**Background**

Warehouses, shops and loading docks move palletised goods by hand over short distances. One person has to lift a loaded pallet just clear of the floor, pull it away and set it down. We want a hand-pumped hydraulic pallet truck for this work. We are a steel fabrication and machining shop.

**Goals**

- Carry 2,500 kg, with the load's centre 600 mm from the heel of the forks, without lasting bend.
- Carry the pallet at least 70 mm clear of the floor, for ramps and dock plates.
- Keep heel and tip of the forks level within 10 mm at every height.
- Reach full lift in at most 14 strokes, with at most 400 N at the grip at rated load.
- Lift, roll freely and lower on command from the hand on the tiller. Laden descent is metered by hand and never exceeds 0.15 m/s.
- Refuse to pick up a load 25% above the rating.
- Swing round on the spot about the load end, with the forks at any height.
- Show the load's weight within 50 kg.

**Constraints**

- Pallets are 1,200 mm deep. The deck's underside is 105 mm above the floor. The middle block is 145 mm wide, and the outer blocks stand 800 mm apart. Bottom boards 16 mm thick lie across the forks' way.
- The forks support the pallet's full depth and stand out at most 50 mm beyond it.
- Height with the tiller upright: at most 1,300 mm.
- Mass: at most 80 kg.
- Use is daily, on concrete floors that are often damp and gritty.
- Volume: 3,000 a year.
- Frames are welded by hand in jigs, so seams need room for a torch. Forming tools must be single-stage.

## Design

## What the pallet and the load ask for

The deck is 105 mm up, and the forks must still pass when their rollers stand on a 16 mm board. I set the fork top at 80 mm lowered. On a board the tips rise by 16 × 1,440/1,165 = 20 mm, to about 100 mm. Raised, the top stands at 195 mm, a lift of 115 mm.

Two forks 160 mm wide, 685 mm over both, leave 365 mm between them for the middle block and 57 mm to each outer block. They are 1,220 mm long.

The load's centre lies 820 mm ahead of the steering axis. With the forks raised the load rollers stand 1,112 mm ahead of it, so each carries 2,500 × 820/1,112/2 = 922 kg, or about 930 kg with the truck's own weight. The steering wheels carry most with the forks low, about 400 kg each.

## Raising the tips as fast as the heels

| Choice | Taken | Alternative | Why it loses |
|---|---|---|---|
| Lifting the tips | push rods from a rocker | a cylinder at each tip | 115 mm of stroke has to fit under a fork top at 80 mm |
| Rod direction | push | pull | the carrier's axle is 24 mm above the floor when lowered; a 36.5 mm lever below it would be in the floor |
| Pump | turns with the wheels | fixed to the frame | the tiller would need a second linkage to pump while it steers |
| Ram | 35 mm | 40 mm | 16 strokes with the same plunger |
| Plunger | 18 mm | 20 mm | about 390 N at the grip before any friction |

The ram lifts the frame's head through a 19 mm ball. Two lift arms tie the rocker to a thrust plate that stays at its height, so the rocker turns as the frame rises. Its 58 mm cranks push the rods forward, and the rods swing the roller carriers down. The carriers have a 36.5 mm lever and a 115 mm arm.

With the forks lowered, each rod carries about 8.75 kN × 114/(36.5 × 0.93) = 29 kN. It is a square tube, 28.6 × 3 mm, 879 mm between pins. Its buckling load is π² × 210,000 × 31,000/879² = 83 kN. An M20 thread at the clevis sets its length and levels the forks.

## Steering under a lowered frame

Pump, tiller and wheels turn as one, 95° each way to stops on the thrust plate. A 51111 thrust bearing carries the plate's share, up to about 21 kN.

With the forks down, the turned wheels come close to the rocker. I therefore set its tube 4.5 mm ahead of its shaft. That leaves an estimated 4 mm; a tube round the shaft's own axis would leave almost nothing. The tube is 50.8 × 6.35 mm, and the 25 mm shaft still passes through its 38.1 mm bore.

## Oil pressure against hand force

The ram has 962 mm². Load and truck give (2,500 + 83) × 9.81/962 = 26 MPa if everything rises with the ram. At the height where a pallet is picked up, the tips rise slightly faster than the heels, and I estimate 28 MPa. The seals are rated at 40 MPa.

The 18 mm plunger moves 37 mm and gives 9.4 mL, or 9.8 mm of ram. The ram travels 114 mm, so full lift takes 12 strokes.

At 28 MPa the plunger needs 7.13 kN. The tiller's roller works at 32 mm and the grip at 775 mm, which makes 294 N, plus about 23 N for the return spring. With friction I expect 360 to 390 N.

The relief cone closes a 2.6 mm bore. Its spring is compressed by 4.7 mm at 35.4 N/mm: 166 N/5.3 mm² = 31 MPa, or 111% of the pick-up pressure. A set screw trims it.

## One finger for lift, travel and lower

A finger lever pulls a rod and chain. The chain passes through the tiller's pivot, so pumping hardly changes its length. It tilts an arm that pushes a release pin. A short push holds the inlet ball off its seat, and the tiller swings freely. A longer push also lifts the delivery spindle. A notch in the spindle deepens as it lifts, so the hand meters the descent. A ball detent holds lift and neutral; beyond neutral the lever springs back.

## Sheet where it is long, castings where it is crowded

Mass rules out solid forks and legs. Each fork is a 55 mm deep channel of 3.04 mm sheet, with 20 mm strips of 3.42 mm along its lower edges. The pump gathers tank, cylinder, valves, ears and steering stem in one piece, so a cored casting suits it.

| Pieces | Material | Process | What it asks of the shape |
|---|---|---|---|
| Forks | S355 | laser-cut blank, pressed, welded | one thickness, 7 mm inside radius |
| A-frame, heels | S355 | laser cut, bent, welded | one thickness each, generous bend radii |
| Webs, lugs, arms, cranks, cross member, back plate | S355; cranks and back plate S690 | laser cut, welded | running bores finished after welding |
| Frame head | S355 | forged, machined | 5° draft |
| Rocker tube, push rods | S355 | sawn tube, welded | stock sections |
| Tiller stem, loop, foot | S235 | sawn, bent or pressed, welded | bend radii, vents |
| Pump body, thrust plate, carriers | ductile iron | sand cast, machined | 1.5° draft, straight drillings |
| Ram | C45 | turned, hardened, ground, chromed | ground under size for 0.02 mm of chrome |
| Plunger | 42CrMo4 | as the ram | the same |
| Shafts and pins | 42CrMo4, quenched and tempered | turned, black zinc plated | standard circlip grooves |
| Valve sleeve, spindle, relief seat | 42CrMo4 | turned, hardened, ground | seats reachable from one end |
| Ram gland; plunger gland | ductile iron; brass | turned | seal grooves |
| Hub caps; grip | PP; TPE | moulded | grip moulded on the finished tiller |

## Bought parts

I buy the nylon wheels and rollers, 6204 sealed bearings, thrust bearing, composite bushes, clevises, seals, balls, plugs, circlips, spring pins, chain and a strain-type load indicator. The load rollers are 74 × 93 mm, rated 1,000 kg. Lowered, they lie under the forks' windows, 6 mm below the top face.

## Order of assembly

1. Weld, finish-bore and coat the frame, rocker, rods and tiller.
2. Build the pump: valves, plunger, ram, thrust bearing and plate, axle and wheels.
3. Build each rod with its carrier and load roller.
4. Swing the rocker into the frame from the rear, slide its shaft in through the leg, and fit the rods and carrier axles.
5. With the frame on its back, bed the ball in grease, bring in the pump, screw the lift arms to the plate and fit the keeper pin.
6. Fit indicator and tiller, and hook up the chain.
7. Fill and bleed the pump, set neutral and relief, level the forks and load test.

## Check against the brief

- **2,500 kg without lasting bend: met by calculation in forks, back plate and cranks, not yet shown in the heels.** I estimate 225 MPa in the forks, but about 335 at the back plate's arches and 350 at the cranks' pin bores. S355 yields at 355, or 345 in the thick plate of the cranks, so it would leave the back plate 6% in hand and the cranks nothing. Cranks and back plate are therefore cut from S690 plate, which yields at 690 MPa and so holds even 25% over, at 350 × 1.25 = 438 MPa; it costs more and needs its own welding procedure. The stress in the 3 mm heels is still to be worked out, and so is the welds' fatigue in daily use, where S690 is no better than S355. The first truck then gets a proof load, with an eye on the heels too.
- **70 mm clear: met,** 83 mm at the tips.
- **Level within 10 mm: met unladen;** the tips lie from 4.5 mm above to 7 mm below the heels. That leaves 3 mm for the forks' flex under load, which is to be calculated and tested.
- **14 strokes: met,** 12.
- **400 N: to be tested.** Dry pivots would exceed it.
- **Control from the tiller: met. Descent of 0.15 m/s: to be tested;** estimated 0.11 m/s.
- **Refusing 25% over: met by calculation at pick-up height,** where it needs 28 × 3,208/2,583 = 35 MPa against the relief's 31; to be set on test. A load put on raised forks needs less pressure and is not refused.
- **Turning on the spot: met,** 95° each way, though with only about 4 mm between wheels and rocker when the forks are down, which the welding jigs must hold.
- **Weight within 50 kg: missed.** The indicator feels the ram's force, so a rated load reads 2,500 × (28 − 26.3)/28 = 150 kg less where heels and tips rise alike than at pick-up, and some 500 kg less again with the forks fully raised, where the load rollers rise only 0.72 mm for each millimetre at the heels. It needs a height switch, so that it reads only where both rise alike, with the fork top at about 122 mm. Being 5 mm off that height costs over 30 kg, and the rocker turns only 1.6° in those 5 mm. Still to be worked out are a switch that catches so small a turn, its cable's way up the frame and an indicator that takes its signal; the accuracy there is to be tested.
- **Pallet entry: met,** about 4 mm under the deck with the rollers on a board.
- **Fork length: met,** 20 mm beyond the pallet.
- **Height: met,** 1,170 mm.
- **Mass: missed,** 83.3 kg against 80. The back plate and cranks have strength to spare, but they weigh only 4.0 kg together: at half their thickness they would be about to yield, and would save just 2 kg. Thinner sheet elsewhere would add to the forks' flex and load the 3 mm heels: can you accept the extra 3.3 kg?
- **Damp and grit: to be tested;** the wheels' and load rollers' bearings are sealed, the thrust bearing is greased inside a rim, and most exposed steel is coated or plated.
- **Tooling: met** with single-stage press tools. **Volume: not shown;** 3,000 a year is about 12 trucks a working day, and the welding time for each, which sets the number of jigs, has yet to be found. Room for the torch is to be tried on the first frame.

Four more weak spots stay open. The pressure is high for a 35 mm ram; a 40 mm ram with a 20 mm plunger would bring 28 MPa down to 21, in 13 strokes, but needs a redrawn pump. A rated load standing on fully lowered forks needs about 31 MPa, which can open the relief valve, so that must be set to about 33 MPa. The load rollers have only 7% in hand, which a load 20 mm off the middle uses up: they need a higher rating. The lowered forks clear the floor by only about 5 mm at the carrier axles: must they cross ramps or dock plates while down?

The model that follows has no height switch. No truck should leave the shop without one, because people work beside the load, and the display would show it too light.

design.py (build123d, millimetres) builds the pieces and their assembly, and ends with product, the parts list, where each made piece names the folder of its shop programs. Its other words: bodies: what moves as one, the first standing still; joins: how the copies of a body hold; joints: a tree, each at 0 in the pose drawn; stops: copies that meet at the end of a range; loops: pins that close a linkage; couples: gears, screws, belts and cables; followers: pushed along until they touch; springs: their two ends; cables: drawn only; order: each copy with the way it comes from, and how far; show: about six seconds of the product at work; pushed: stays until it is moved on; carries: the load of its use; yearly: how many are made in a year; spec: the ratings, loads, sizes and flows of such a product. Part 1 of 3:

FILE: design.py
from math import acos, asin, atan2, cos, degrees, dist, hypot, pi, radians, sin, sqrt, tan

from build123d import *


LOWERED, FORK_TOP, RAISED = 80, 170, 195  # the forks' top above the floor
STEER, STEER_MAX = 25, 95
SIDES = (-1, 1)  # copy 1 is on the operator's right, copy 2 on the left

# Stock sheet and plate
GAUGE_14, GAUGE_11, GAUGE_10, PLATE_5, PLATE_6, PLATE_10, PLATE_13, PLATE_16, PLATE_19 = 1.9, 3.04, 3.42, 4.76, 6.35, 9.53, 12.7, 15.88, 19.05
DRAFT, DRILL_POINT = 1.5, 59
RUN = 0.04  # play of a running fit, taken off the shaft
CHROME = 0.02  # on ram and plunger, which are ground that much further
PLATING = 0.008  # black zinc on shafts, axles and pins
SHAFT_UNDER = RUN + 2 * PLATING  # they are cut this far under their bores

# Frame: x from the steering axis, z from the forks' top
SPREAD, FORK_LENGTH, FORK_WIDTH, FORK_DEPTH, FORK_BEND = 685, 1220, 160, 55, 7
TIP_TAPER, TIP_DEPTH = 180, 22
STIFFENER_DEPTH, LOBE_DROP, LOBE_RAMP, BOSS_D, AXLE_BOSS = 20, 20.5, 85, 31.75, 11.6
ENTRY_X, ENTRY_Z, ENTRY_D, ENTRY_WIDTH, ENTRY_PIN = 1265, -51, 50, 20, 10  # the entry roller
WINDOW_X, WINDOW_LENGTH, WINDOW_WIDTH, WINDOW_R = 1200, 160, 102, 15
HEEL_REAR, HEEL_FRONT, HEEL_TOP, HEEL_BEND, BACK_HEIGHT = 65, 215, -3, 6, 65
HEAD_TOP, HEAD_REAR, HEAD_FRONT, HEAD_HALF, FRAME_BEND = 327, 86, 172, 50, 15
WEB_DEPTH, FRONT_WEB_X = 92, 160
RIB_END, RIB_WIDTH, RIB_TIP = 90, 16, 8  # the rear web runs on down the legs, clear of the rocker's way in
NOSE_R, HEAD_DEPTH, TAIL_HALF, SOCKET_D = 31, 43, 26, 42
BALL_D, SEAT_D, BALL_Z, KEEPER_X, KEEPER_DROP = 19, 19.05, 310, 18, 19
CROSS_REAR, CROSS_TOP, HEEL_NOTCH, CRANK_SLOT_X, CRANK_SLOT_Y = 157, -14, 80, 106, 220
ROD_PASS, ROD_PASS_R = 72, 20  # the back plate's arch over each push rod
GUARD_REAR, GUARD_HALF, GUARD_HEIGHT, GUARD_BEND = 105, 42, 30, 3.5
INDICATOR_SCREW_XS = (40, 66)
FORK_X, FORK_Y = HEEL_FRONT + PLATE_5, (SPREAD - FORK_WIDTH) / 2
HEEL_Y = FORK_Y - FORK_WIDTH / 2
FORK_INSIDE = FORK_WIDTH / 2 - GAUGE_11
CREASE, SHOULDER = (SPREAD / 2 - PLATE_6, 3), (HEAD_HALF, HEAD_TOP - PLATE_6)  # inside corners of a leg
LEG_SLOPE = atan2(SHOULDER[1] - CREASE[1], CREASE[0] - SHOULDER[0])
LEG_LENGTH, LEG_TANGENT = dist(CREASE, SHOULDER), FRAME_BEND * tan(LEG_SLOPE / 2)

# Lift linkage
SHAFT_X, SHAFT_Z, SHAFT_D, SHAFT_HALF = 178, 31, 25, 294
TUBE_D, TUBE_WALL, TUBE_AHEAD = 50.8, 6.35, 4.5  # it lies ahead of its shaft, clear of the steered wheels
LUG_Y = 274.5
TRUNNION_Y, TRUNNION_Z, TRUNNION_D, TRUNNION_SUNK, ARM_BUSH_D = 112, 193, 16, 14, 22
CRANK, CRANK_ANGLE, PIN_D, BUSH_WALL, BUSH_LENGTH = 58, 9, 20, 1.5, 20
CARRIER_X, CARRIER_Z, CARRIER_ARM, AXLE_D = 1050, -56, 115, 20
CARRIER_LEVER, LEVER_ANGLE, EYE_R, CHEEK_IN, CHEEK_OUT = 36.5, 106, 15, 11, 27
CARRIER_IN, CARRIER_OUT, HUB_R, HUB_FLAT = 49.5, 61, 18, 17
ROLLER_D, ROLLER_WIDTH = 74, 93
ROD_SIDE, ROD_WALL, ROD_START, EYE_NECK, CLEVIS_LENGTH, CLEVIS_SIDE = 28.575, 3, 112, 55, 80, 40
ARM_Y = TRUNNION_Y + 4 + PLATE_10 / 2
ARM_RISE = FORK_TOP + SHAFT_Z - TRUNNION_Z
ARM_LENGTH, ARM_ANGLE = hypot(SHAFT_X, ARM_RISE), degrees(atan2(ARM_RISE, SHAFT_X))
CARRIER_SWING = degrees(asin((FORK_TOP + CARRIER_Z - ROLLER_D / 2) / CARRIER_ARM))


def polar(length, angle, start=(0, 0)):
    return start[0] + length * cos(radians(angle)), start[1] + length * sin(radians(angle))


def ball_at(top):
    """The ram's ball, behind and above the trunnions, for a height of the forks."""
    return SHAFT_X - sqrt(ARM_LENGTH**2 - (top + SHAFT_Z - TRUNNION_Z) ** 2), top + BALL_Z - TRUNNION_Z


def ram_travel(top):
    return round(hypot(*ball_at(top)) - hypot(*ball_at(FORK_TOP)), 1)


RAM_LOW, RAM_HIGH = ram_travel(LOWERED), ram_travel(RAISED)
CRANK_PIN = polar(CRANK, CRANK_ANGLE - 90, (SHAFT_X, SHAFT_Z))
CARRIER_PIN = polar(CARRIER_LEVER, LEVER_ANGLE - CARRIER_SWING, (CARRIER_X, CARRIER_Z))
ROD_LENGTH = dist(CRANK_PIN, CARRIER_PIN)
ROD_ANGLE = degrees(asin((CARRIER_PIN[1] - CRANK_PIN[1]) / ROD_LENGTH))

# Steering: z from the floor
WHEEL_D, WHEEL_WIDTH, WHEEL_Y = 180, 50, 37
DISH_IN, DISH_OUT, DISH_DEPTH = 36, 78, 9.5
BEARING_OD, BEARING_WIDTH, BEARING_SEAT, BEARING_STEP, HUB_BORE = 47, 14, 46.85, 24, 40  # ball bearing 6204-2RS, tight for nylon
CAP_GROOVE_Z, CAP_BARB_Z, CAP_BARB = 41.5, 42.9, 0.5
CAP_GATE = BEARING_SEAT / 2  # a flat on the barb keeps the gate's scar clear of the wheel
PLATE_BOTTOM, PLATE_TOP, THRUST_Z, PLATE_BORE = 184, 214, 206, 60
THRUST_OD, THRUST_HEIGHT, STEM_D = 78, 16, 55  # thrust ball bearing 51111
RIM_X, RIM_R, RIM_TOP, RIM_BORE, RIM_STEP = -6, 54, 221, 79, 212  # the rim that keeps dirt out of it
STOP_RADIUS, STOP_R, STOP_TOP = 72, 9, 234

# Pump: the tiller is toward -x, z from the floor
BASE_Z, DECK_Z, TANK_FLOOR, TANK_TOP, TANK_R, PUMP_HALF, EAR_GAP = 226, 271, 252, 338, 51, 42, 29
PUMP_FRONT, PUMP_REAR, FILLER_Z = 53, -147, 310
RAM_D, RAM_LENGTH, RAM_COLLAR, CHAMBER_D, CHAMBER_FLOOR = 35, 214, 8, 39, 171
GLAND_SEAT, GLAND_PILOT, GLAND_THREAD, MOUTH_D = 324, 44, 48, 90
PLUNGER_X, PLUNGER_D, PLUNGER_HEAD, PLUNGER_END, PLUNGER_NECK = -112, 18, 21.8, 275, 366
CUP_R, CUP_TOP, SPRING_FLOOR, SPRING_TOP, CAP_BORE = 34, 292, 254, 359, 18.5
BARREL_TOP, STROKE, BARREL_THREAD, PLUNGER_SEAL_Z = 307, 37, 30, 289
VALVE_X, VALVE_Z, VALVE_FACE, VALVE_THREAD, RAM_FACE, RAM_GALLERY_Y = -68, 241, 40, 18, 43, 17
VALVE_BORE = [(16.5, 10.8), (15, -4.3), (13, -13), (7, -20)]  # for the valve sleeve: d, down to y
INLET_SEAT, INLET_D, INLET_BALL, DELIVERY_SEAT, DELIVERY_D = -6.5, 3.5, 4.5, 9, 5
PINTLE, PINTLE_LEAD, NOTCH_WIDTH, NOTCH_DEPTH, NOTCH_START, NOTCH_R = 4.5, 0.3, 0.7, 0.9, 0.4, 4  # the notch meters the lowering
FREE_TRAVEL, NEUTRAL_TRAVEL, LOWER_TRAVEL, SPINDLE_LIFT = 1.2, 2.4, 2.6, 3.4
RELIEF_X, RELIEF_FACE, RELIEF_SEAT, RELIEF_D, RELIEF_BACK, RELIEF_SPRING = -97, -62, -11, 2.6, 6.5, 19
RELEASE_FACE, RELEASE_SPRING, RELEASE_D = -44, 17.5, 8
TRIP_Y, TRIP_Z, SILL_Z = -74, 266, 285  # the lowering arm's pivot, and the sill that it rests on
GLAND_Z = CHAMBER_FLOOR + RAM_COLLAR + RAM_HIGH - RAM_LOW
RAM_Z = CHAMBER_FLOOR - RAM_LOW
STOP_ANGLE = 180 - STEER_MAX - degrees(asin((PUMP_HALF + STOP_R) / STOP_RADIUS))
INLET_BALL_Y = INLET_SEAT + sqrt(INLET_BALL**2 - INLET_D**2) / 2
RELEASE_TIP = INLET_BALL_Y - INLET_BALL / 2 - FREE_TRAVEL
PLUG_TIP = VALVE_FACE + 1.5 - 12

# Tiller: from its pivot
PIVOT_X, PIVOT_Z, PIVOT_D, PIVOT_HALF = -82, 379, 20, 44
CAM_ARM, CAM_ANGLE, CAM_D, CAM_PIN, CAM_PIN_SEAT = 32, 146, 26, 12, 11.906  # the pump roller; its pin is pressed into a 15/32 inch hole
FOOT_LEAN, FOOT_FRONT, FOOT_HEIGHT, FOOT_BEND, BOSS_LENGTH = 10, 30, 148, 5, 13
BRIDGE_REAR, BRIDGE_FRONT, BRIDGE_DEPTH = 19, 34, 20  # between the pump's ears; the upright tiller stands on it
CHAIN_D, CHAIN_PIN, CHAIN_PIN_D = 3, (-6, 33), 8
LINK_Y, LINK_WIDTH, LINK_END, LINK_PIN, LINK_GUIDES = -12, 13, 135, 4, (170, 640)  # the release rod
STEM_X, STEM_WIDTH, STEM_DEPTH, STEM_WALL, STEM_START = -18, 44.45, 31.75, 1.9, 45
LOOP_D, LOOP_WALL, LOOP_TOP, GRIP_D = 22.225, 1.9, 775, 32
LOOP_CORNERS = [(22.3, 553, 0), (157, 616, 45), (186, LOOP_TOP, 86)]  # y, z, bend radius
LEVER_Y, LEVER_Z, LEVER_DROP, LEVER_LENGTH, LEVER_HALF = 6, 703, 36, 105, 7
NEUTRAL, LOWER, LINK_ARM = 24, 56, 20
DETENT_ARM, DETENT_ANGLE, DETENT_GAP, DETENT_BALL, NOTCH_D, TAB_ANGLES = 16, 120, 0.4, 4.5, 3.6, (105, 137)
FOOT_INSIDE = STEM_WIDTH / 2 + 0.2
STEM_TOP = LOOP_TOP - 5
CAM = polar(CAM_ARM, CAM_ANGLE)
PLUNGER_TOP = PIVOT_Z + CAM[1] - CAM_D / 2
TILLER_SWING = 180 - CAM_ANGLE + degrees(asin((STROKE - CAM[1]) / CAM_ARM))
LINK_EYE, DETENT_AT = polar(LINK_ARM, 180 + LEVER_DROP), polar(DETENT_ARM, DETENT_ANGLE)
LINK_TOP = (LEVER_Y + LINK_EYE[0], LEVER_Z + LINK_EYE[1])
LINK_TRAVEL = LINK_ARM * (sin(radians(LEVER_DROP)) + sin(radians(LOWER - LEVER_DROP)))
BASE = (Align.CENTER, Align.CENTER, Align.MIN)


def rounded(*corners):
    """A face through corners (x, y) or (x, y, radius)."""
    with BuildSketch() as face:
        Polygon(*[c[:2] for c in corners], align=None)
        for x, y, radius in (c for c in corners if len(c) == 3):
            fillet(face.vertices().sort_by_distance((x, y, 0))[0], radius)
    return face.sketch


def belt(*circles):
    """The face inside a belt laid anticlockwise round circles (x, y, r); it passes outside those with r < 0."""
    runs = []
    for a, b in zip(circles, circles[1:] + circles[:1]):
        normal = degrees(atan2(b[1] - a[1], b[0] - a[0]) - acos((a[2] - b[2]) / dist(a[:2], b[:2])))
        runs.append((polar(a[2], normal, a), polar(b[2], normal, b)))
    with BuildSketch() as face:
        with BuildLine():
            for (start, end), (after, _) in zip(runs, runs[1:] + runs[:1]):
                TangentArc(end, after, tangent=Line(start, end) % 1)
        make_face()
    return face.sketch


def turned(profile):
    """A half section of corners (r, z) or (r, z, radius), revolved about z."""
    with BuildPart() as part:
        with BuildSketch(Plane.XZ):
            add(rounded(*profile))
        revolve(axis=Axis.Z)
    return part.part


def ring(inside, outside, length):
    return turned([(inside / 2, 0), (outside / 2, 0), (outside / 2, length), (inside / 2, length)])


def groove(r, z, width, depth, *radius):
    return [(r, z - width / 2), (r - depth, z - width / 2, *radius), (r - depth, z + width / 2, *radius), (r, z + width / 2)]


def both_ends(half):
    return [(r, -z, *radius) for r, z, *radius in half[::-1]] + half


def hole(at, along, d, depth, **more):
    """A drilled hole, d across for its depth; more: ream and countersink, or tap, tap_depth and pitch."""
    return dict(at=at, along=along, d=d, depth=depth, **more)


def drill(h):
    r, depth, tap, sink = h.get("ream", h["d"]) / 2, h["depth"], h.get("tap", 0) / 2, h.get("countersink", 0) / 2
    mouth = [(tap, 0), (tap, h["tap_depth"]), (r, h["tap_depth"])] if tap else [(sink, 0), (r, sink - r)] if sink else [(r, 0)]
    return Plane(h["at"], z_dir=h["along"]) * turned([(0, 0), *mouth, (r, depth), (0, depth + r / tan(radians(DRILL_POINT)))])


def drilled(part, holes):
    with BuildPart() as piece:
        add(part)
        add([drill(h) for h in holes], mode=Mode.SUBTRACT)
    return piece.part


def plate(outline, thickness, plane=Plane.XZ):
    with BuildPart() as part:
        with BuildSketch(plane):
            add(outline)
        extrude(amount=thickness / 2, both=True)
    return part.part


def strip(corners, thickness, radius):
    """The section of a sheet that is bent along a centre line."""
    with BuildSketch() as section:
        with BuildLine():
            FilletPolyline(*corners, radius=radius + thickness / 2)
        trace(line_width=thickness)
    return section.sketch


def box_tube(width, height, wall, length):
    with BuildPart() as tube:
        with BuildSketch():
            RectangleRounded(width, height, 1.5 * wall)
            RectangleRounded(width - 2 * wall, height - 2 * wall, wall / 2, mode=Mode.SUBTRACT)
        extrude(amount=length)
    return tube.part


def cross_bore(x, z, d, half):
    """A reamed hole along y."""
    return hole((x, -half, z), (0, 1, 0), d - 0.5 if d > 13 else d - 0.2, 2 * half, ream=d)


def across(y, s=1, x=0, z=0):
    """A place y out on side s, with its z pointing outward."""
    return Pos(x, s * y, z) * Rot(-90 * s, 0, 0)


# ---------------------------------------------------------------- frame
FORK_HOLES = [cross_bore(CARRIER_X - FORK_X, CARRIER_Z, AXLE_D, FORK_WIDTH / 2 + 1)]
STIFFENER_HOLES = [cross_bore(CARRIER_X - FORK_X, CARRIER_Z, AXLE_D, GAUGE_10)]
AXLE_BOSS_HOLES = [hole((0, 0, AXLE_BOSS + 1), (0, 0, -1), AXLE_D - 0.5, AXLE_BOSS + 2, ream=AXLE_D), hole((0, BOSS_D / 2, AXLE_BOSS / 2), (0, -1, 0), 5, BOSS_D)]
SKID_HOLES = [hole((0, -GAUGE_10, 0), (0, 1, 0), ENTRY_PIN, 2 * GAUGE_10)]
BOSS_Y = FORK_INSIDE - GAUGE_10 - AXLE_BOSS


def fork_edge():
    """The lower edge of a fork's side, with the lobe for the carrier's axle. Its long rear ramp rides out over a pallet's boards."""
    x = CARRIER_X - FORK_X
    return [(0, -FORK_DEPTH), (x - LOBE_RAMP, -FORK_DEPTH, 20), (x, CARRIER_Z - LOBE_DROP, 30), (x + 55, -FORK_DEPTH, 20)]


def fork_form(inset):
    """The shape that a fork is pressed to, less an inset."""
    with BuildPart() as form:
        with BuildSketch(Plane.XY.offset(-inset)):
            with Locations(((FORK_LENGTH - FORK_WIDTH) / 2, 0)):
                SlotOverall(FORK_LENGTH + FORK_WIDTH - 2 * inset, FORK_WIDTH - 2 * inset)
        extrude(amount=inset - 2 * FORK_DEPTH)
        fillet(form.edges().group_by(Axis.Z)[-1], FORK_BEND + GAUGE_11 - inset)
    return form.part


def make_fork():
    with BuildPart() as fork:
        add(fork_form(0))
        add(fork_form(GAUGE_11), mode=Mode.SUBTRACT)
        with BuildSketch(Plane.XZ):
            add(rounded(*fork_edge(), (FORK_LENGTH - TIP_TAPER, -FORK_DEPTH, 100), (FORK_LENGTH + 1, -TIP_DEPTH), (FORK_LENGTH + 1, 1), (0, 1)))
        extrude(amount=FORK_WIDTH, both=True, mode=Mode.INTERSECT)
        with BuildSketch():
            with Locations((WINDOW_X - FORK_X, 0)):
                RectangleRounded(WINDOW_LENGTH, WINDOW_WIDTH, WINDOW_R)
        extrude(amount=-2 * GAUGE_11, mode=Mode.SUBTRACT)
    return drilled(fork.part, FORK_HOLES)


def make_fork_stiffener():
    end, top = CARRIER_X - FORK_X + 65, STIFFENER_DEPTH - FORK_DEPTH
    return drilled(plate(rounded(*fork_edge(), (end, -FORK_DEPTH, 3), (end, top, 3), (0, top)), GAUGE_10), STIFFENER_HOLES)


def make_axle_boss():
    return drilled(ring(AXLE_D, BOSS_D, AXLE_BOSS), AXLE_BOSS_HOLES)


def make_entry_skid():
    """From the entry roller's pin. Its lower edge leads the roller up onto a pallet's boards."""
    top, heel = -GAUGE_11 - ENTRY_Z, 3 - ENTRY_D / 2
    return drilled(plate(rounded((-13, heel + 3, 8), (3, heel, 20), (95, heel + 13, 5), (95, top), (60, top), (60, 20, 15), (-13, 12, 10)), GAUGE_10), SKID_HOLES)


def arch(grow):
    """The room inside the A-frame, seen from the rear, and grown all round."""
    half = [(CREASE[0], -2 * FORK_DEPTH), (*CREASE, FRAME_BEND), (*SHOULDER, FRAME_BEND)]
    with BuildSketch() as room:
        add(rounded(*half, *[(-y, *rest) for y, *rest in half[::-1]]))
        if grow:
            offset(amount=grow, kind=Kind.INTERSECTION)
        with Locations((0, -FORK_DEPTH)):
            Rectangle(2 * SPREAD, SPREAD, align=(Align.CENTER, Align.MIN), mode=Mode.INTERSECT)
    return room.sketch


def leg_outline():
    """A leg's straight part, seen square on; y runs down it to the crease."""
    top, low = LEG_TANGENT - LEG_LENGTH, -LEG_TANGENT
    with BuildSketch() as leg:
        add(rounded((HEEL_REAR, low), (HEAD_REAR, top), (HEAD_FRONT, top), (HEEL_FRONT, low)))
        with Locations((SHAFT_X, (CREASE[1] - SHAFT_Z) / sin(LEG_SLOPE) + PLATE_6 / 2 / tan(LEG_SLOPE))):
            SlotOverall(42, SHAFT_D + 2, rotation=90, mode=Mode.SUBTRACT)  # the rocker shaft goes in here
    return leg.sketch


def make_a_frame():
    leg = Plane((0, *CREASE), (1, 0, 0), (0, sin(LEG_SLOPE), cos(LEG_SLOPE)))
    with BuildPart() as frame:
        with BuildSketch(Plane.YZ.offset(HEEL_REAR)):
            add(arch(PLATE_6))
            add(arch(0), mode=Mode.SUBTRACT)
        extrude(amount=HEEL_FRONT - HEEL_REAR)
        with BuildSketch(leg.offset(PLATE_6 + 1)):
            with Locations((HEEL_REAR - 1, -LEG_TANGENT)):
                Rectangle(HEEL_FRONT, LEG_LENGTH + HEAD_HALF, align=(Align.MIN, Align.MAX))
            add(leg_outline(), mode=Mode.SUBTRACT)
            with Locations((HEAD_REAR, LEG_TANGENT - LEG_LENGTH)):
                Rectangle(HEAD_FRONT - HEAD_REAR, 2 * HEAD_HALF, align=(Align.MIN, Align.MAX), mode=Mode.SUBTRACT)
        extrude(amount=-HEAD_HALF, mode=Mode.SUBTRACT)
        split(bisect_by=Plane.XZ, keep=Keep.BOTTOM)
        mirror(about=Plane.XZ)
    return frame.part


def leg_inside(z):
    return CREASE[0] - (z - CREASE[1]) / tan(LEG_SLOPE)


def web(thickness, *edge):
    """A plate across the arch, above a lower edge that is given from the middle outward."""
    half = [*edge, (CREASE[0], edge[-1][1]), (CREASE[0], HEAD_TOP)]
    with BuildSketch() as outline:
        add(arch(-0.05))
        add(rounded(*half, *[(-y, *rest) for y, *rest in half[::-1]]), mode=Mode.INTERSECT)
        with Locations((0, HEAD_TOP)):
            Rectangle(2 * TAIL_HALF + 0.6, 2 * HEAD_DEPTH + 0.1, mode=Mode.SUBTRACT)
    return plate(outline.sketch, thickness, Plane.YZ.offset(thickness / 2))


def make_front_web():
    return web(PLATE_5, (HEAD_HALF, HEAD_TOP - WEB_DEPTH))


def make_rear_web():
    low, knee = HEAD_TOP - WEB_DEPTH, RIB_END + 40
    return web(PLATE_10, (leg_inside(low) - RIB_WIDTH, low, 30), (leg_inside(knee) - RIB_WIDTH, knee), (leg_inside(RIB_END) - RIB_TIP, RIB_END))

def make_back_plate():
    with BuildSketch() as back:
        add(arch(PLATE_6))
        Rectangle(SPREAD, 2 * BACK_HEIGHT, mode=Mode.INTERSECT)
        with Locations(*[(s * FORK_Y, -FORK_DEPTH) for s in SIDES]):
            RectangleRounded(ROD_PASS, 2 * (FORK_DEPTH - GAUGE_11), ROD_PASS_R, mode=Mode.SUBTRACT)  # the push rods pass here
    return plate(back.sketch, PLATE_5, Plane.YZ.offset(PLATE_5 / 2))

def heel_wall(s):
    corner, height = GAUGE_11 / 2, FORK_DEPTH + HEEL_TOP
    with BuildPart() as heel:
        add(plate(strip([(HEEL_FRONT - HEEL_REAR, s * corner), (corner, s * corner), (corner, s * (CREASE[0] - HEEL_Y))], GAUGE_11, HEEL_BEND), height, Plane.XY))
        with Locations((HEEL_NOTCH - HEEL_REAR, 0, CROSS_TOP - PLATE_16 - HEEL_TOP + height / 2)):
            Box(HEEL_FRONT, 2 * PLATE_10, height, align=(Align.MIN, Align.CENTER, Align.MIN), mode=Mode.SUBTRACT)  # the cross member lies here
    return heel.part


def make_right_heel():
    return heel_wall(-1)


def make_left_heel():
    return heel_wall(1)


def make_cross_member():
    """With the back plate, it keeps the legs from closing and the forks from splaying."""
    rear = HEEL_REAR + GAUGE_11
    half = [(CROSS_REAR, ARM_Y, 150), (rear, HEEL_Y + 20), (rear, CREASE[0]), (rear + 22, CREASE[0]), (CRANK_SLOT_X, LUG_Y + PLATE_13, 30), (CRANK_SLOT_X, CRANK_SLOT_Y + 22, 20), (CROSS_REAR + 10, CRANK_SLOT_Y, 60), (HEEL_FRONT, CRANK_SLOT_Y)]
    return plate(rounded(*half, *[(x, -y, *r) for x, y, *r in half[::-1]]), PLATE_16, Plane.XY.offset(-PLATE_16 / 2))


LUG_HOLES = [cross_bore(0, 0, SHAFT_D, PLATE_13)]


def make_shaft_lug():
    top = CREASE[1] + (CREASE[0] - LUG_Y - PLATE_13) * tan(LEG_SLOPE) - SHAFT_Z
    rear, step, front, low, over = HEEL_REAR + 20 - SHAFT_X, CRANK_SLOT_X - 4 - SHAFT_X, HEEL_FRONT - SHAFT_X, CROSS_TOP - SHAFT_Z, 2 - SHAFT_Z
    return drilled(plate(rounded((rear, low), (step, low), (step + 19, over), (front, over), (front, top), (rear + 55, top, 10), (rear, low + 10)), PLATE_13), LUG_HOLES)


HEAD_HIGH, HEAD_LOW, SOCKET_ROOF, GREASE_Z = HEAD_TOP - BALL_Z, HEAD_TOP - BALL_Z - HEAD_DEPTH, 2, 6
HEAD_HOLES = [hole((KEEPER_X, -30, -KEEPER_DROP), (0, 1, 0), 6, 60), hole((0, -NOSE_R, GREASE_Z), (0, 1, 0), 5, NOSE_R - 5, tap=6, tap_depth=10),
              *[hole((x, 0, HEAD_HIGH), (0, 0, -1), 4.2, 15, tap=5, tap_depth=12) for x in INDICATOR_SCREW_XS]]


def head_forging():
    flank = [(27, -NOSE_R - 60, -60), (HEAD_REAR - 12, -40, 8), (HEAD_REAR + 1, -TAIL_HALF - 4, -4), (HEAD_FRONT - 10, 8 - TAIL_HALF, 8)]
    with BuildPart() as head:
        with BuildSketch(Plane.XY.offset((HEAD_HIGH + HEAD_LOW) / 2)):
            add(belt((0, 0, NOSE_R), *flank, *[(x, -y, r) for x, y, r in flank[::-1]]))
        extrude(amount=HEAD_DEPTH / 2, both=True, taper=5)
        fillet(head.edges().group_by(Axis.Z)[0] + head.edges().group_by(Axis.Z)[-1], 4)
        with BuildSketch(Plane.XZ):  # the tail passes under the A-frame
            add(rounded((HEAD_REAR - 1.8, HEAD_HIGH + 1), (HEAD_REAR - 1, HEAD_HIGH - PLATE_6, 1), (HEAD_FRONT, HEAD_HIGH - PLATE_6), (HEAD_FRONT, HEAD_HIGH + 1)))
        extrude(amount=HEAD_HALF, both=True, mode=Mode.SUBTRACT)
    return head.part


def make_head():
    with BuildPart() as head:
        add(head_forging())
        with BuildSketch(Plane.XY.offset(SOCKET_ROOF)):
            Circle(SOCKET_D / 2)
        extrude(amount=-HEAD_DEPTH, mode=Mode.SUBTRACT)
        Sphere(SEAT_D / 2, mode=Mode.SUBTRACT)
    return drilled(head.part, HEAD_HOLES)


def make_indicator_guard():
    x, y = HEAD_FRONT - GUARD_REAR - GAUGE_11 / 2, GUARD_HALF - GAUGE_11 / 2
    return plate(strip([(0, -y), (x, -y), (x, y), (0, y)], GAUGE_11, GUARD_BEND), GUARD_HEIGHT, Plane.XY.offset(GUARD_HEIGHT / 2))


# ---------------------------------------------------------------- linkage
TUBE_HALF, SHAFT_CLIP = FORK_Y - PLATE_19 / 2, LUG_Y + PLATE_13 + 0.7
SHAFT_BUSH_D, PIN_BUSH_D = SHAFT_D + 2 * BUSH_WALL, PIN_D + 2 * BUSH_WALL
ARM_HOLES = [cross_bore(-ARM_LENGTH, 0, ARM_BUSH_D, PLATE_10)]
EYE_HOLES = [cross_bore(0, 0, PIN_BUSH_D, PLATE_19)]
CIRCLIPS = {20: (19, 1.2, 2.6, 4), 25: (23.9, 1.2, 3, 4.4), 55: (52, 2, 5.4, 7.2)}  # DIN 471: groove, thickness, width, lug


def journal(d, end, clip=None, lead=0.8):
    """The end of a shaft: the groove for a circlip that begins at clip, and a chamfer."""
    r = (d - SHAFT_UNDER) / 2
    seat = groove(r, clip + CIRCLIPS[d][1] / 2 + 0.05, CIRCLIPS[d][1] + 0.1, r - CIRCLIPS[d][0] / 2) if clip else []
    return [*seat, (r, end - lead), (r - lead, end), (0, end)]


def make_rocker_tube():
    return turned(both_ends([(TUBE_D / 2 - TUBE_WALL, TUBE_HALF), (TUBE_D / 2, TUBE_HALF)]))


def make_lift_arm():
    with BuildSketch() as arm:
        add(belt((0, 0, 35), (-ARM_LENGTH, 0, 19)))
        with Locations((TUBE_AHEAD, 0)):
            Circle(TUBE_D / 2 + 0.1, mode=Mode.SUBTRACT)
    return drilled(plate(arm.sketch, PLATE_10), ARM_HOLES)


def make_crank():
    with BuildSketch() as outline:
        add(belt((0, 0, 34), (0, -CRANK, 19)))
        Circle(SHAFT_BUSH_D / 2, mode=Mode.SUBTRACT)
        with Locations((0, -CRANK)):
            Circle(PIN_BUSH_D / 2, mode=Mode.SUBTRACT)
    with BuildPart() as crank:
        add(plate(outline.sketch, PLATE_19))
        chamfer(crank.faces().sort_by(Axis.Y)[-1].inner_wires().sort_by(Axis.Z)[-1].edges(), BUSH_WALL)  # clears the bend of the bush's flange
    return crank.part


def make_rocker_shaft():
    return turned(both_ends(journal(SHAFT_D, SHAFT_HALF, SHAFT_CLIP, lead=2)))


def make_push_rod():
    return box_tube(ROD_SIDE, ROD_SIDE, ROD_WALL, ROD_LENGTH - ROD_START - EYE_NECK)


def make_rod_eye():
    spigot, shoulder = ROD_SIDE / 2 - ROD_WALL - 0.3, ROD_SIDE / 2 - 0.3
    half = [(-EYE_NECK - 18, spigot, 2), (-EYE_NECK, spigot), (-EYE_NECK, shoulder), (6 - EYE_NECK, shoulder), (20 - EYE_NECK, 8), (0, 8)]
    with BuildSketch() as eye:
        add(rounded(*[(x, -z, *r) for x, z, *r in half], *half[::-1]))
        Circle(EYE_R)
    return drilled(plate(eye.sketch, PLATE_19), EYE_HOLES)


STUD_D, STUD_COLLAR, STUD_THREAD = 20, 34, (CLEVIS_SIDE + 8 - ROD_START, -16)


def make_rod_stud():
    (tip, end), r, collar, spigot = STUD_THREAD, STUD_D / 2, STUD_COLLAR / 2, ROD_SIDE / 2 - ROD_WALL - 0.2
    return turned([(0, tip), (r - 2, tip), (r, tip + 2), (r, end), (r - 1.7, end), (r - 1.7, end + 5), (collar, end + 5), (collar, 0), (spigot, 0), (spigot, 13), (spigot - 1, 14), (0, 14)])


CLEVIS_CLIP, CHEEK_CLIP, CARRIER_CLIP = CLEVIS_SIDE / 2 + 0.2, CHEEK_OUT + 0.9, CARRIER_OUT + 0.9  # room for the casting's scatter


def make_clevis_pin():
    return turned(both_ends(journal(PIN_D, CLEVIS_CLIP + 3.8, CLEVIS_CLIP)))


def make_link_pin():
    return turned(both_ends(journal(PIN_D, CHEEK_CLIP + 3.8, CHEEK_CLIP)))


CARRIER_EYE = polar(CARRIER_LEVER, LEVER_ANGLE)
NIPPLE_WAY = Vector(1, 0, 0).rotate(Axis.Y, 25)  # it points down when the forks are up
CARRIER_HOLES = [cross_bore(0, 0, PIN_BUSH_D, CARRIER_OUT + 1), cross_bore(CARRIER_ARM, 0, AXLE_D, CARRIER_OUT + 1), cross_bore(*CARRIER_EYE, PIN_D, CHEEK_OUT + 1),
                 hole(tuple(NIPPLE_WAY * (HUB_R + 0.5)), tuple(-NIPPLE_WAY), 5, 12, tap=6, tap_depth=10)]


def carrier_casting():
    """Parted through its two axles. The hub is flat underneath, so that it stays above the fork's lobe."""
    with BuildSketch() as arm:
        add(belt((0, 0, HUB_R + 3), (CARRIER_ARM / 2, -130, -120), (CARRIER_ARM, 0, 17), (62, 16, 20)))
        add(rounded((CARRIER_ARM - 14, 0), (CARRIER_ARM + 6, 0), (CARRIER_ARM + 3, 31, 3), (CARRIER_ARM - 11, 31, 3)))  # toe
    cheek = belt((0, 0, HUB_R + 3), (*CARRIER_EYE, EYE_R), (-18, 0, 8))
    with BuildPart() as carrier:
        for outline, inside, outside in ((arm.sketch, CARRIER_IN, CARRIER_OUT), (cheek, CHEEK_IN, CHEEK_OUT)):
            with BuildPart() as wall:
                with BuildSketch():
                    with Locations((0, (inside + outside) / 2)):
                        Rectangle(3 * CARRIER_ARM, outside - inside)
                extrude(amount=55, both=True, taper=DRAFT)
                add(plate(outline, 3 * CARRIER_OUT), mode=Mode.INTERSECT)
        roots = [corner for a, b in ((CHEEK_IN + 0.6, CHEEK_OUT - 0.6), (CARRIER_IN + 0.6, CARRIER_OUT - 0.6)) for corner in ((HUB_R, a, 2.5), (HUB_R + 2.7, a), (HUB_R + 2.7, b), (HUB_R, b, 2.5))]
        add(Rot(-90, 0, 0) * turned([(0, 0), (HUB_R, 0), *roots[:-1], (0, CARRIER_OUT - 0.6)]))
        split(bisect_by=Plane.XY.offset(-HUB_FLAT))
        mirror(about=Plane.XZ)
    return carrier.part


def make_roller_carrier():
    return drilled(carrier_casting(), CARRIER_HOLES)


CARRIER_AXLE_HOLES = [hole((0, AXLE_D / 2, BOSS_Y + AXLE_BOSS / 2), (0, -1, 0), 5, AXLE_D)]


def make_carrier_axle():
    return drilled(turned(both_ends(journal(AXLE_D, FORK_WIDTH / 2))), CARRIER_AXLE_HOLES)


def make_roller_axle():
    return turned(both_ends(journal(AXLE_D, CARRIER_CLIP + 4, CARRIER_CLIP)))


# ---------------------------------------------------------------- steering
PLATE_HOLES = [hole((0, s * (TRUNNION_Y - TRUNNION_SUNK), TRUNNION_Z), (0, -s, 0), 10.2, 25, tap=12, tap_depth=21) for s in SIDES]
PLATE_HOLES += [hole((RIM_X - RIM_R, 0, THRUST_Z + THRUST_HEIGHT / 2), (1, 0, 0), 5, RIM_R - RIM_X - RIM_BORE / 2 + 1, tap=6, tap_depth=10)]  # grease for the balls
STOPS = [polar(STOP_RADIUS, s * STOP_ANGLE) for s in SIDES]


def plate_casting(stock):
    """Parted at the height of the trunnions."""
    end = TRUNNION_Y + stock
    flank = [(-12, 10 - end, 10), (12, 10 - end, 10), (*STOPS[0], STOP_R + 7)]
    with BuildPart() as casting:
        with BuildSketch(Plane.XY.offset(TRUNNION_Z)) as plan:
            add(belt((RIM_X, 0, RIM_R - 2), *flank, *[(x, -y, r) for x, y, r in flank[::-1]]))
        extrude(plan.sketch, PLATE_TOP - TRUNNION_Z, taper=DRAFT)
        extrude(plan.sketch, PLATE_BOTTOM - TRUNNION_Z, taper=DRAFT)
        fillet(casting.edges().group_by(Axis.Z)[0] + casting.edges().group_by(Axis.Z)[-1], 4)
        for s in SIDES:
            add(Pos(0, s * end, TRUNNION_Z) * Rot(90 * s, 0, 0) * turned([(0, 0), (14, 0.4), (14, stock + 16), (8.5, stock + 24), (0, stock + 25)]))
        low, high = (RIM_R - abs(z - TRUNNION_Z) * tan(radians(DRAFT)) for z in (PLATE_BOTTOM, RIM_TOP))
        add(Pos(RIM_X, 0, 0) * turned([(0, PLATE_BOTTOM), (low, PLATE_BOTTOM, 4), (RIM_R, TRUNNION_Z), (high, RIM_TOP, 2), (0, RIM_TOP)]))
        foot, tip = (STOP_R + (BASE_Z - z) * tan(radians(DRAFT)) for z in (PLATE_TOP, STOP_TOP))
        with Locations(*STOPS):  # steering stops
            add(turned([(0, PLATE_TOP - 2), (foot + 2.1, PLATE_TOP - 2), (foot + 2.1, PLATE_TOP), (foot, PLATE_TOP, 2), (tip, STOP_TOP, 2), (0, STOP_TOP)]))
    return casting.part


def make_thrust_plate():
    with BuildPart() as thrust:
        add(plate_casting(2))
        Box(2 * TRUNNION_Y, 2 * TRUNNION_Y, 4 * STOP_TOP, mode=Mode.INTERSECT)
        with Locations((0, 0, RIM_TOP)):
            CounterBoreHole(PLATE_BORE / 2, THRUST_OD / 2, RIM_TOP - THRUST_Z)
            Hole(RIM_BORE / 2, RIM_TOP - RIM_STEP)
        with Locations(*[across(TRUNNION_Y - TRUNNION_SUNK, s, 0, TRUNNION_Z) for s in SIDES]):  # the screws' shoulders bear in these
            Cylinder(TRUNNION_D / 2, TRUNNION_SUNK, align=BASE, mode=Mode.SUBTRACT)
    return drilled(thrust.part, PLATE_HOLES)


WHEEL_CLIP = WHEEL_Y + BEARING_STEP + BEARING_WIDTH + 0.2
WHEEL_AXLE_D = 25
WHEEL_AXLE_HOLES = [hole((WHEEL_AXLE_D, 0, 0), (-1, 0, 0), 6, 2 * WHEEL_AXLE_D)]


def make_steering_axle():
    r = (WHEEL_AXLE_D - SHAFT_UNDER) / 2
    return drilled(turned(both_ends([(r, WHEEL_Y - 0.5), (r - 0.5, WHEEL_Y), ((AXLE_D - SHAFT_UNDER) / 2, WHEEL_Y), *journal(AXLE_D, WHEEL_CLIP + 4, WHEEL_CLIP)])), WHEEL_AXLE_HOLES)


def make_hub_cap():
    """From the crest of its barb. Its skirt stands on the bearing's outer ring."""
    r, top, foot = BEARING_SEAT / 2, WHEEL_WIDTH + 1 - CAP_BARB_Z, BEARING_STEP + BEARING_WIDTH + 0.05 - CAP_BARB_Z
    with BuildPart() as cap:
        add(turned([(0, top), (r - 0.3, top, 2), (r - 0.1, CAP_BARB), (r + CAP_BARB, 0), (r - 0.3, -2), (r - 0.4, foot), (r - 1.5, foot), (r - 1.8, top - 1.6, 0.8), (0, top - 1.6)]))
        split(bisect_by=Plane.YZ.offset(CAP_GATE), keep=Keep.BOTTOM)
    return cap.part


# ---------------------------------------------------------------- pump
def port(at, along, depth=17):
    """A port for a screw plug DIN 908 M12 x 1.5."""
    return hole(at, along, 10.5, depth, tap=12, tap_depth=14, pitch=1.5)


VALVE_MOUTH, RELIEF_MOUTH = (VALVE_X, VALVE_FACE, VALVE_Z), (RELIEF_X, RELIEF_FACE, VALVE_Z)
PUMP_MOUTH, RAM_MOUTH, FILLER_MOUTH = (PUMP_REAR, 0, VALVE_Z), (RAM_FACE, RAM_GALLERY_Y, VALVE_Z), (PUMP_FRONT, 0, FILLER_Z)
PORTS = [(RELIEF_MOUTH, (0, 1, 0)), (PUMP_MOUTH, (1, 0, 0)), (RAM_MOUTH, (-1, 0, 0)), (FILLER_MOUTH, (-1, 0, 0)), (VALVE_MOUTH, (0, -1, 0))]
SPOT_DS, SPOT_DEPTH = (27, 27, 20, 27, 27), 9  # the ram's plug is sunk, below the tank's floor
PIVOT_PIN_Y, EAR_R, EAR_FRONT, RAM_GALLERY, SEAT_RING_D, SEAT_RING = 35.5, 19, -44, 105, 8, 6
HOLD_DOWN = (PLUNGER_X + 16, PLUNGER_NECK - 2)  # a rod through here holds the spring down while the tiller is fitted
PUMP_HOLES = [  # galleries
    port(*PORTS[1]), hole(*PORTS[1], 8, VALVE_X - PUMP_REAR - 5),  # plunger to valves
    port(*PORTS[2], RAM_GALLERY),  # ram to delivery valve
    port(*PORTS[0], 16.5), hole(*PORTS[0], 8.5, RELIEF_SEAT - RELIEF_FACE, tap=10, tap_depth=32), hole(*PORTS[0], SEAT_RING_D - 0.2, RELIEF_SEAT + SEAT_RING + 0.7 - RELIEF_FACE, ream=SEAT_RING_D),
    port(*PORTS[3]),
    hole((VALVE_X, RELEASE_FACE, VALVE_Z), (0, 1, 0), RELEASE_D - 0.2, 19, ream=RELEASE_D, countersink=RELEASE_D + 1),
    hole((PUMP_REAR, 0, SPRING_FLOOR + 2.5), (1, 0, 0), 5, 9),  # drains the spring's pocket
    cross_bore(PIVOT_X, PIVOT_Z, PIVOT_D, PUMP_HALF + 1),
    hole((PIVOT_X - 25, PIVOT_PIN_Y, PIVOT_Z), (1, 0, 0), 5, 42), hole((EAR_FRONT, PIVOT_PIN_Y, PIVOT_Z), (-1, 0, 0), 6, 22),  # the pivot pin is driven in, and out again, forward
    *[hole((HOLD_DOWN[0], s * PUMP_HALF, HOLD_DOWN[1]), (0, -s, 0), 8, PUMP_HALF - EAR_GAP) for s in SIDES],
    hole((VALVE_X - 17, TRIP_Y, TRIP_Z), (1, 0, 0), 6, 34),
    cross_bore(0, WHEEL_D / 2, WHEEL_AXLE_D, STEM_D / 2), hole((STEM_D / 2, 0, WHEEL_D / 2), (-1, 0, 0), 6, STEM_D / 2),
    hole((-STEM_D / 2, 0, WHEEL_D / 2), (1, 0, 0), 12, STEM_D / 2)]  # a hollow anvil backs the axle through here while its pin is driven
SHOULDER_Z, STEM_STEP, STEM_CLIP = THRUST_Z + THRUST_HEIGHT, 168, PLATE_BOTTOM - 3
TANK_BORE, SLEEVE_R, BARREL_R, POCKET_R, FOOT_R, SUMP_Y = MOUTH_D / 2 - 2, 29, 19, 28, 21, (-29, -18)


def pump_shell(stock):
    """The casting's outside, parted on its middle plane, with stock on the stem."""
    r, rear = (STEM_D - RUN / 2) / 2 + stock, PLUNGER_X
    with BuildPart() as shell:
        add(turned([(0, 65), (FOOT_R, 66, 3), (FOOT_R, STEM_STEP - 8), (r, STEM_STEP - 2 + stock), (r, SHOULDER_Z - stock * 1.2), (THRUST_OD / 2 - stock / 2, SHOULDER_Z - stock),
                    (THRUST_OD / 2 + 0.5, SHOULDER_Z), (TANK_R, BASE_Z + 6, 6), (TANK_R, TANK_TOP, 3), (0, TANK_TOP + 2)]))
        with BuildSketch(Plane.XZ):  # valve block and ears
            add(rounded((-26, BASE_Z + 1, 3), (-26, TANK_TOP - 5), (EAR_FRONT, TANK_TOP - 5, 3), (EAR_FRONT, PIVOT_Z + 10, 8), (PIVOT_X - 13, PIVOT_Z + EAR_R + 5, 18), (rear, SPRING_TOP, 20), (rear, BASE_Z - 1, 6)))
        extrude(amount=PUMP_HALF, both=True, taper=DRAFT)
        add(Pos(rear, 0, 0) * turned([(0, BASE_Z - 1), (CUP_R, BASE_Z + 1, 6), (CUP_R, CUP_TOP, 2), (BARREL_R, CUP_TOP + 1), (BARREL_R, BARREL_TOP + 2), (0, BARREL_TOP + 2)]))
        with BuildSketch(Plane.XZ):  # pads for the plugs
            with Locations((RAM_FACE - 11, VALVE_Z)):
                RectangleRounded(26, 23, 3)
        extrude(amount=RAM_GALLERY_Y + 13, both=True, taper=DRAFT)
        boss = turned([(0, -12), (12, -12), (12, 1.5, 1.5), (0, 2)])
        add(Plane(FILLER_MOUTH, z_dir=(1, 0, 0)) * boss)
        add(Plane(PUMP_MOUTH, z_dir=(-1, 0, 0)) * boss)
        for x, face, r, taper in ((VALVE_X, RELEASE_FACE, 11, 10), (RELIEF_X, RELIEF_FACE - 2, 12.5, DRAFT)):
            with BuildSketch(Plane.XZ.offset(PUMP_HALF - 1)):
                with Locations((x, VALVE_Z)):
                    Circle(r)
            extrude(amount=1 - PUMP_HALF - face, taper=taper)
        with BuildPart() as lugs:  # for the lowering arm
            with BuildSketch(Plane.XZ.offset(PUMP_HALF - 1)):
                with Locations((VALVE_X - 11, TRIP_Z), (VALVE_X + 11, TRIP_Z)):
                    Rectangle(11, 20)
            extrude(amount=10 - TRIP_Y - PUMP_HALF, taper=DRAFT)
            fillet(lugs.edges().group_by(Axis.Y)[0].filter_by(Axis.X), 7)
    return shell.part

def block(x, y, z):
    with BuildPart() as part:
        with Locations((x[0], y[0], z[0])):
            Box(x[1] - x[0], y[1] - y[0], z[1] - z[0], align=Align.MIN)
        fillet(part.edges(), 3)
    return part.part

def pump_core(top):
    """Tank with its sump, and the room between the ears with the spring's pocket."""
    with BuildPart() as core:
        add(block((PLUNGER_X - 5, -26), (-EAR_GAP, EAR_GAP), (DECK_Z, top)))
        add(Pos(0, 0, DECK_Z) * Solid.make_cylinder(TANK_R, TANK_TOP + 0.5 - DECK_Z), mode=Mode.SUBTRACT)
        add(plate(rounded(*[(PIVOT_X + x, PIVOT_Z - z, r) for x, z, r in ((BRIDGE_REAR, BRIDGE_DEPTH, 4), (BRIDGE_FRONT, BRIDGE_DEPTH, 4), (BRIDGE_FRONT, 0, 2), (BRIDGE_REAR, 0, 2))]), 2 * PUMP_HALF), mode=Mode.SUBTRACT)
        add(Pos(PLUNGER_X, 0, DECK_Z) * Solid.make_cylinder(CUP_R, CUP_TOP - DECK_Z), mode=Mode.SUBTRACT)
        add(Pos(PLUNGER_X, 0, 0) * turned([(BARREL_R, SPRING_FLOOR), (POCKET_R, SPRING_FLOOR), (POCKET_R, top), (0, top), (0, BARREL_TOP + 2), (BARREL_R, BARREL_TOP + 2)]))
        add(Pos(PLUNGER_X, 0, SPRING_FLOOR) * Solid.make_cylinder(BARREL_R, BARREL_TOP + 2 - SPRING_FLOOR), mode=Mode.SUBTRACT)
        add(turned([(SLEEVE_R, TANK_FLOOR, 3), (TANK_BORE, TANK_FLOOR, 3), (TANK_BORE, top), (0, top), (0, GLAND_SEAT + 2), (SLEEVE_R, GLAND_SEAT + 2)]))
        add(block((VALVE_X - 8, -29), SUMP_Y, (VALVE_Z - 7, TANK_FLOOR + 12)))
        add(block((RELIEF_X - 6, VALVE_X), SUMP_Y, (VALVE_Z - 7, VALVE_Z + 7)))
        add(plate(rounded(*[(VALVE_X + x, SILL_Z + z, 5) for x, z in ((-11, 0), (11, 0), (11, 32), (-11, 32))]), 2 * PUMP_HALF + 4))  # windows for the lowering arm and its chain's nut
    return core.part


def pump_casting(stock):
    with BuildPart() as casting:
        add(pump_shell(stock))
        add(pump_core(PIVOT_Z + 50), mode=Mode.SUBTRACT)
    return casting.part


CYLINDER_BORE = [(MOUTH_D / 2 + 2, TANK_TOP + 3), (MOUTH_D / 2, TANK_TOP - 2), (MOUTH_D / 2, GLAND_SEAT), (GLAND_THREAD / 2, GLAND_SEAT), *groove(GLAND_THREAD / 2, GLAND_Z + 10, 4, -0.2)[:0:-1],
                 (GLAND_PILOT / 2 + 0.6, GLAND_Z + 8), (GLAND_PILOT / 2, GLAND_Z + 6.7), (GLAND_PILOT / 2, GLAND_Z - 1), (CHAMBER_D / 2, GLAND_Z - 1), (CHAMBER_D / 2, CHAMBER_FLOOR)]
SEAL_LEAD = 1.1
BARREL_BORE = [(BARREL_THREAD, BARREL_TOP - 13), (BARREL_THREAD - 1.5, PLUNGER_SEAL_Z + 2), (PLUNGER_D + 8, PLUNGER_SEAL_Z - 6), (PLUNGER_D, PLUNGER_END - STROKE)]  # d, down to z
VALVE_TAP, VALVE_LEAD = 15, 0.2  # the lead-ins for the sleeve's O-rings end this far inside each step


def valve_cavity():
    """Along y."""
    wall = [(VALVE_THREAD / 2, VALVE_FACE), (VALVE_THREAD / 2, VALVE_FACE - VALVE_TAP), (VALVE_BORE[0][0] / 2, VALVE_FACE - VALVE_TAP)]
    for (wide, y), (narrow, _) in zip(VALVE_BORE[:2], VALVE_BORE[1:]):
        wall += [(wide / 2, y), (wide / 2 - VALVE_LEAD, y), (narrow / 2, y - ((wide - narrow) / 2 - VALVE_LEAD) / tan(radians(30)))]
    (nose, floor), (inlet, end) = VALVE_BORE[2:]
    return turned([(0, VALVE_FACE), *wall, (nose / 2, floor), (inlet / 2, floor), (inlet / 2, end), (0, end)])


def make_pump_body():
    with BuildPart() as body:
        add(pump_casting(0))
        add(turned([(0, TANK_TOP + 3), *CYLINDER_BORE, (0, CHAMBER_FLOOR)]), mode=Mode.SUBTRACT)
        add(Pos(0, 0, STEM_CLIP - 0.15) * ring(CIRCLIPS[STEM_D][0], STEM_D + 1, 2.15), mode=Mode.SUBTRACT)
        for d, z in [(2 * BARREL_R + 2, BARREL_TOP), *BARREL_BORE]:
            with Locations((PLUNGER_X, 0, z)):
                Cylinder(d / 2, BARREL_TOP + 3 - z, align=BASE, mode=Mode.SUBTRACT)
        with Locations((PLUNGER_X, 0, BARREL_BORE[1][1] - SEAL_LEAD)):  # lead-in for the seal
            Cone(BARREL_BORE[2][0] / 2, BARREL_BORE[2][0] / 2 + SEAL_LEAD, SEAL_LEAD, align=BASE, mode=Mode.SUBTRACT)
        for (at, inward), d in zip(PORTS, SPOT_DS):
            with Locations(Plane(at, z_dir=-Vector(inward))):
                Cylinder(d / 2, SPOT_DEPTH, align=BASE, mode=Mode.SUBTRACT)
        add(across(0, 1, VALVE_X, VALVE_Z) * valve_cavity(), mode=Mode.SUBTRACT)
    return drilled(body.part, PUMP_HOLES)


RAM_BALL = FORK_TOP + BALL_Z - RAM_Z  # the ball's centre above the ram's foot
RAM_SEAT = RAM_BALL - BALL_D / 2 / sin(radians(DRILL_POINT))
RAM_GROOVE = (RAM_BALL - KEEPER_DROP - 0.5, 9, 4.5, 2)  # for the keeper pin: z, width, depth, radius
RAM_RAMP = (3.5, 1.5)  # below the groove, it leads the seal's lip out again: length, depth
RAM_ROD, PLUNGER_ROD = RAM_D - RUN - 2 * CHROME, PLUNGER_D - RUN - 2 * CHROME


def make_ram():
    r, collar = RAM_ROD / 2, CHAMBER_D / 2 - 0.7
    (_, edge), *keeper = groove(r, *RAM_GROOVE)
    return turned([(0, 0), (collar - 1.5, 0), (collar, 1.5), (collar, RAM_COLLAR), (r, RAM_COLLAR), (r, edge - RAM_RAMP[0]), (r - RAM_RAMP[1], edge), *keeper, (r, RAM_LENGTH - 4), (r - 1.5, RAM_LENGTH),
                   ((RAM_LENGTH - RAM_SEAT) * tan(radians(DRILL_POINT)), RAM_LENGTH), (0, RAM_SEAT)])


FLANGE_LOW, FLANGE_HIGH, GLAND_HEIGHT = GLAND_SEAT - GLAND_Z, TANK_TOP - GLAND_Z, 54
RAM_SEAL_Z, PILOT_RING_Z, LID_RING_Z, RAM_THREAD = 44, 4.6, 37, (12, 27)
GLAND_HOLES = [hole((0, s * 36, FLANGE_HIGH), (0, 0, -1), 6, 6) for s in SIDES]  # for a pin spanner


def make_ram_gland():
    pilot, thread, lid, bore, seal = (GLAND_PILOT - RUN) / 2, GLAND_THREAD / 2, MOUTH_D / 2 - 0.05, RAM_D / 2, RAM_D / 2 + 5
    return drilled(turned([(bore, 0), (pilot - 0.6, 0), (pilot, 1.5), *groove(pilot, PILOT_RING_Z, 3.15, 1.95), (pilot, RAM_THREAD[0] - 1), (thread - 1, RAM_THREAD[0] - 1), (thread, RAM_THREAD[0]),
                           (thread, RAM_THREAD[1]), (thread - 1.2, RAM_THREAD[1]), (thread - 1.2, FLANGE_LOW), (lid - 0.8, FLANGE_LOW), (lid, FLANGE_LOW + 2), *groove(lid, LID_RING_Z, 4, 2.35),
                           (lid, FLANGE_HIGH - 1), (lid - 1, FLANGE_HIGH), (28, FLANGE_HIGH), (28, GLAND_HEIGHT - 1.5), (26.5, GLAND_HEIGHT), (seal, GLAND_HEIGHT), (seal, GLAND_HEIGHT - 5), (bore, GLAND_HEIGHT - 5),
                           (bore, RAM_SEAL_Z), (seal, RAM_SEAL_Z), (seal, RAM_SEAL_Z - 8), (bore, RAM_SEAL_Z - 8)]), GLAND_HOLES)


def make_plunger():
    r, head, neck, top = PLUNGER_ROD / 2, PLUNGER_HEAD / 2, PLUNGER_NECK - PLUNGER_END, PLUNGER_TOP - PLUNGER_END
    return turned([(0, 0), (r - 1.1, 0), (r, 3), (r, neck - head + r), (head, neck), (head, top - 1), (head - 1, top), (0, top)])


NUT_FLATS, NUT_HEIGHT, NUT_NOSE, NUT_THREAD = 31.75, 7, PLUNGER_SEAL_Z - BARREL_TOP, (-10, -2.15)


def make_plunger_gland():
    bore, seal, thread = PLUNGER_D / 2, PLUNGER_D / 2 + 4, BARREL_THREAD / 2
    with BuildPart() as gland:
        add(turned([(bore, NUT_NOSE), (seal - 0.5, NUT_NOSE), (seal - 0.03, NUT_NOSE + 0.5), (seal - 0.03, NUT_THREAD[0]), (thread - 1, NUT_THREAD[0]), (thread, NUT_THREAD[0] + 1), (thread, NUT_THREAD[1]),
                    (thread - 1.1, NUT_THREAD[1]), (thread - 1.1, 0), (19, 0), (19, NUT_HEIGHT), (seal, NUT_HEIGHT), (seal, NUT_HEIGHT - 4), (bore, NUT_HEIGHT - 4)]))
        with BuildSketch():
            RegularPolygon(NUT_FLATS / 2, 6, major_radius=False)
        extrude(amount=NUT_NOSE, both=True, mode=Mode.INTERSECT)
    return gland.part
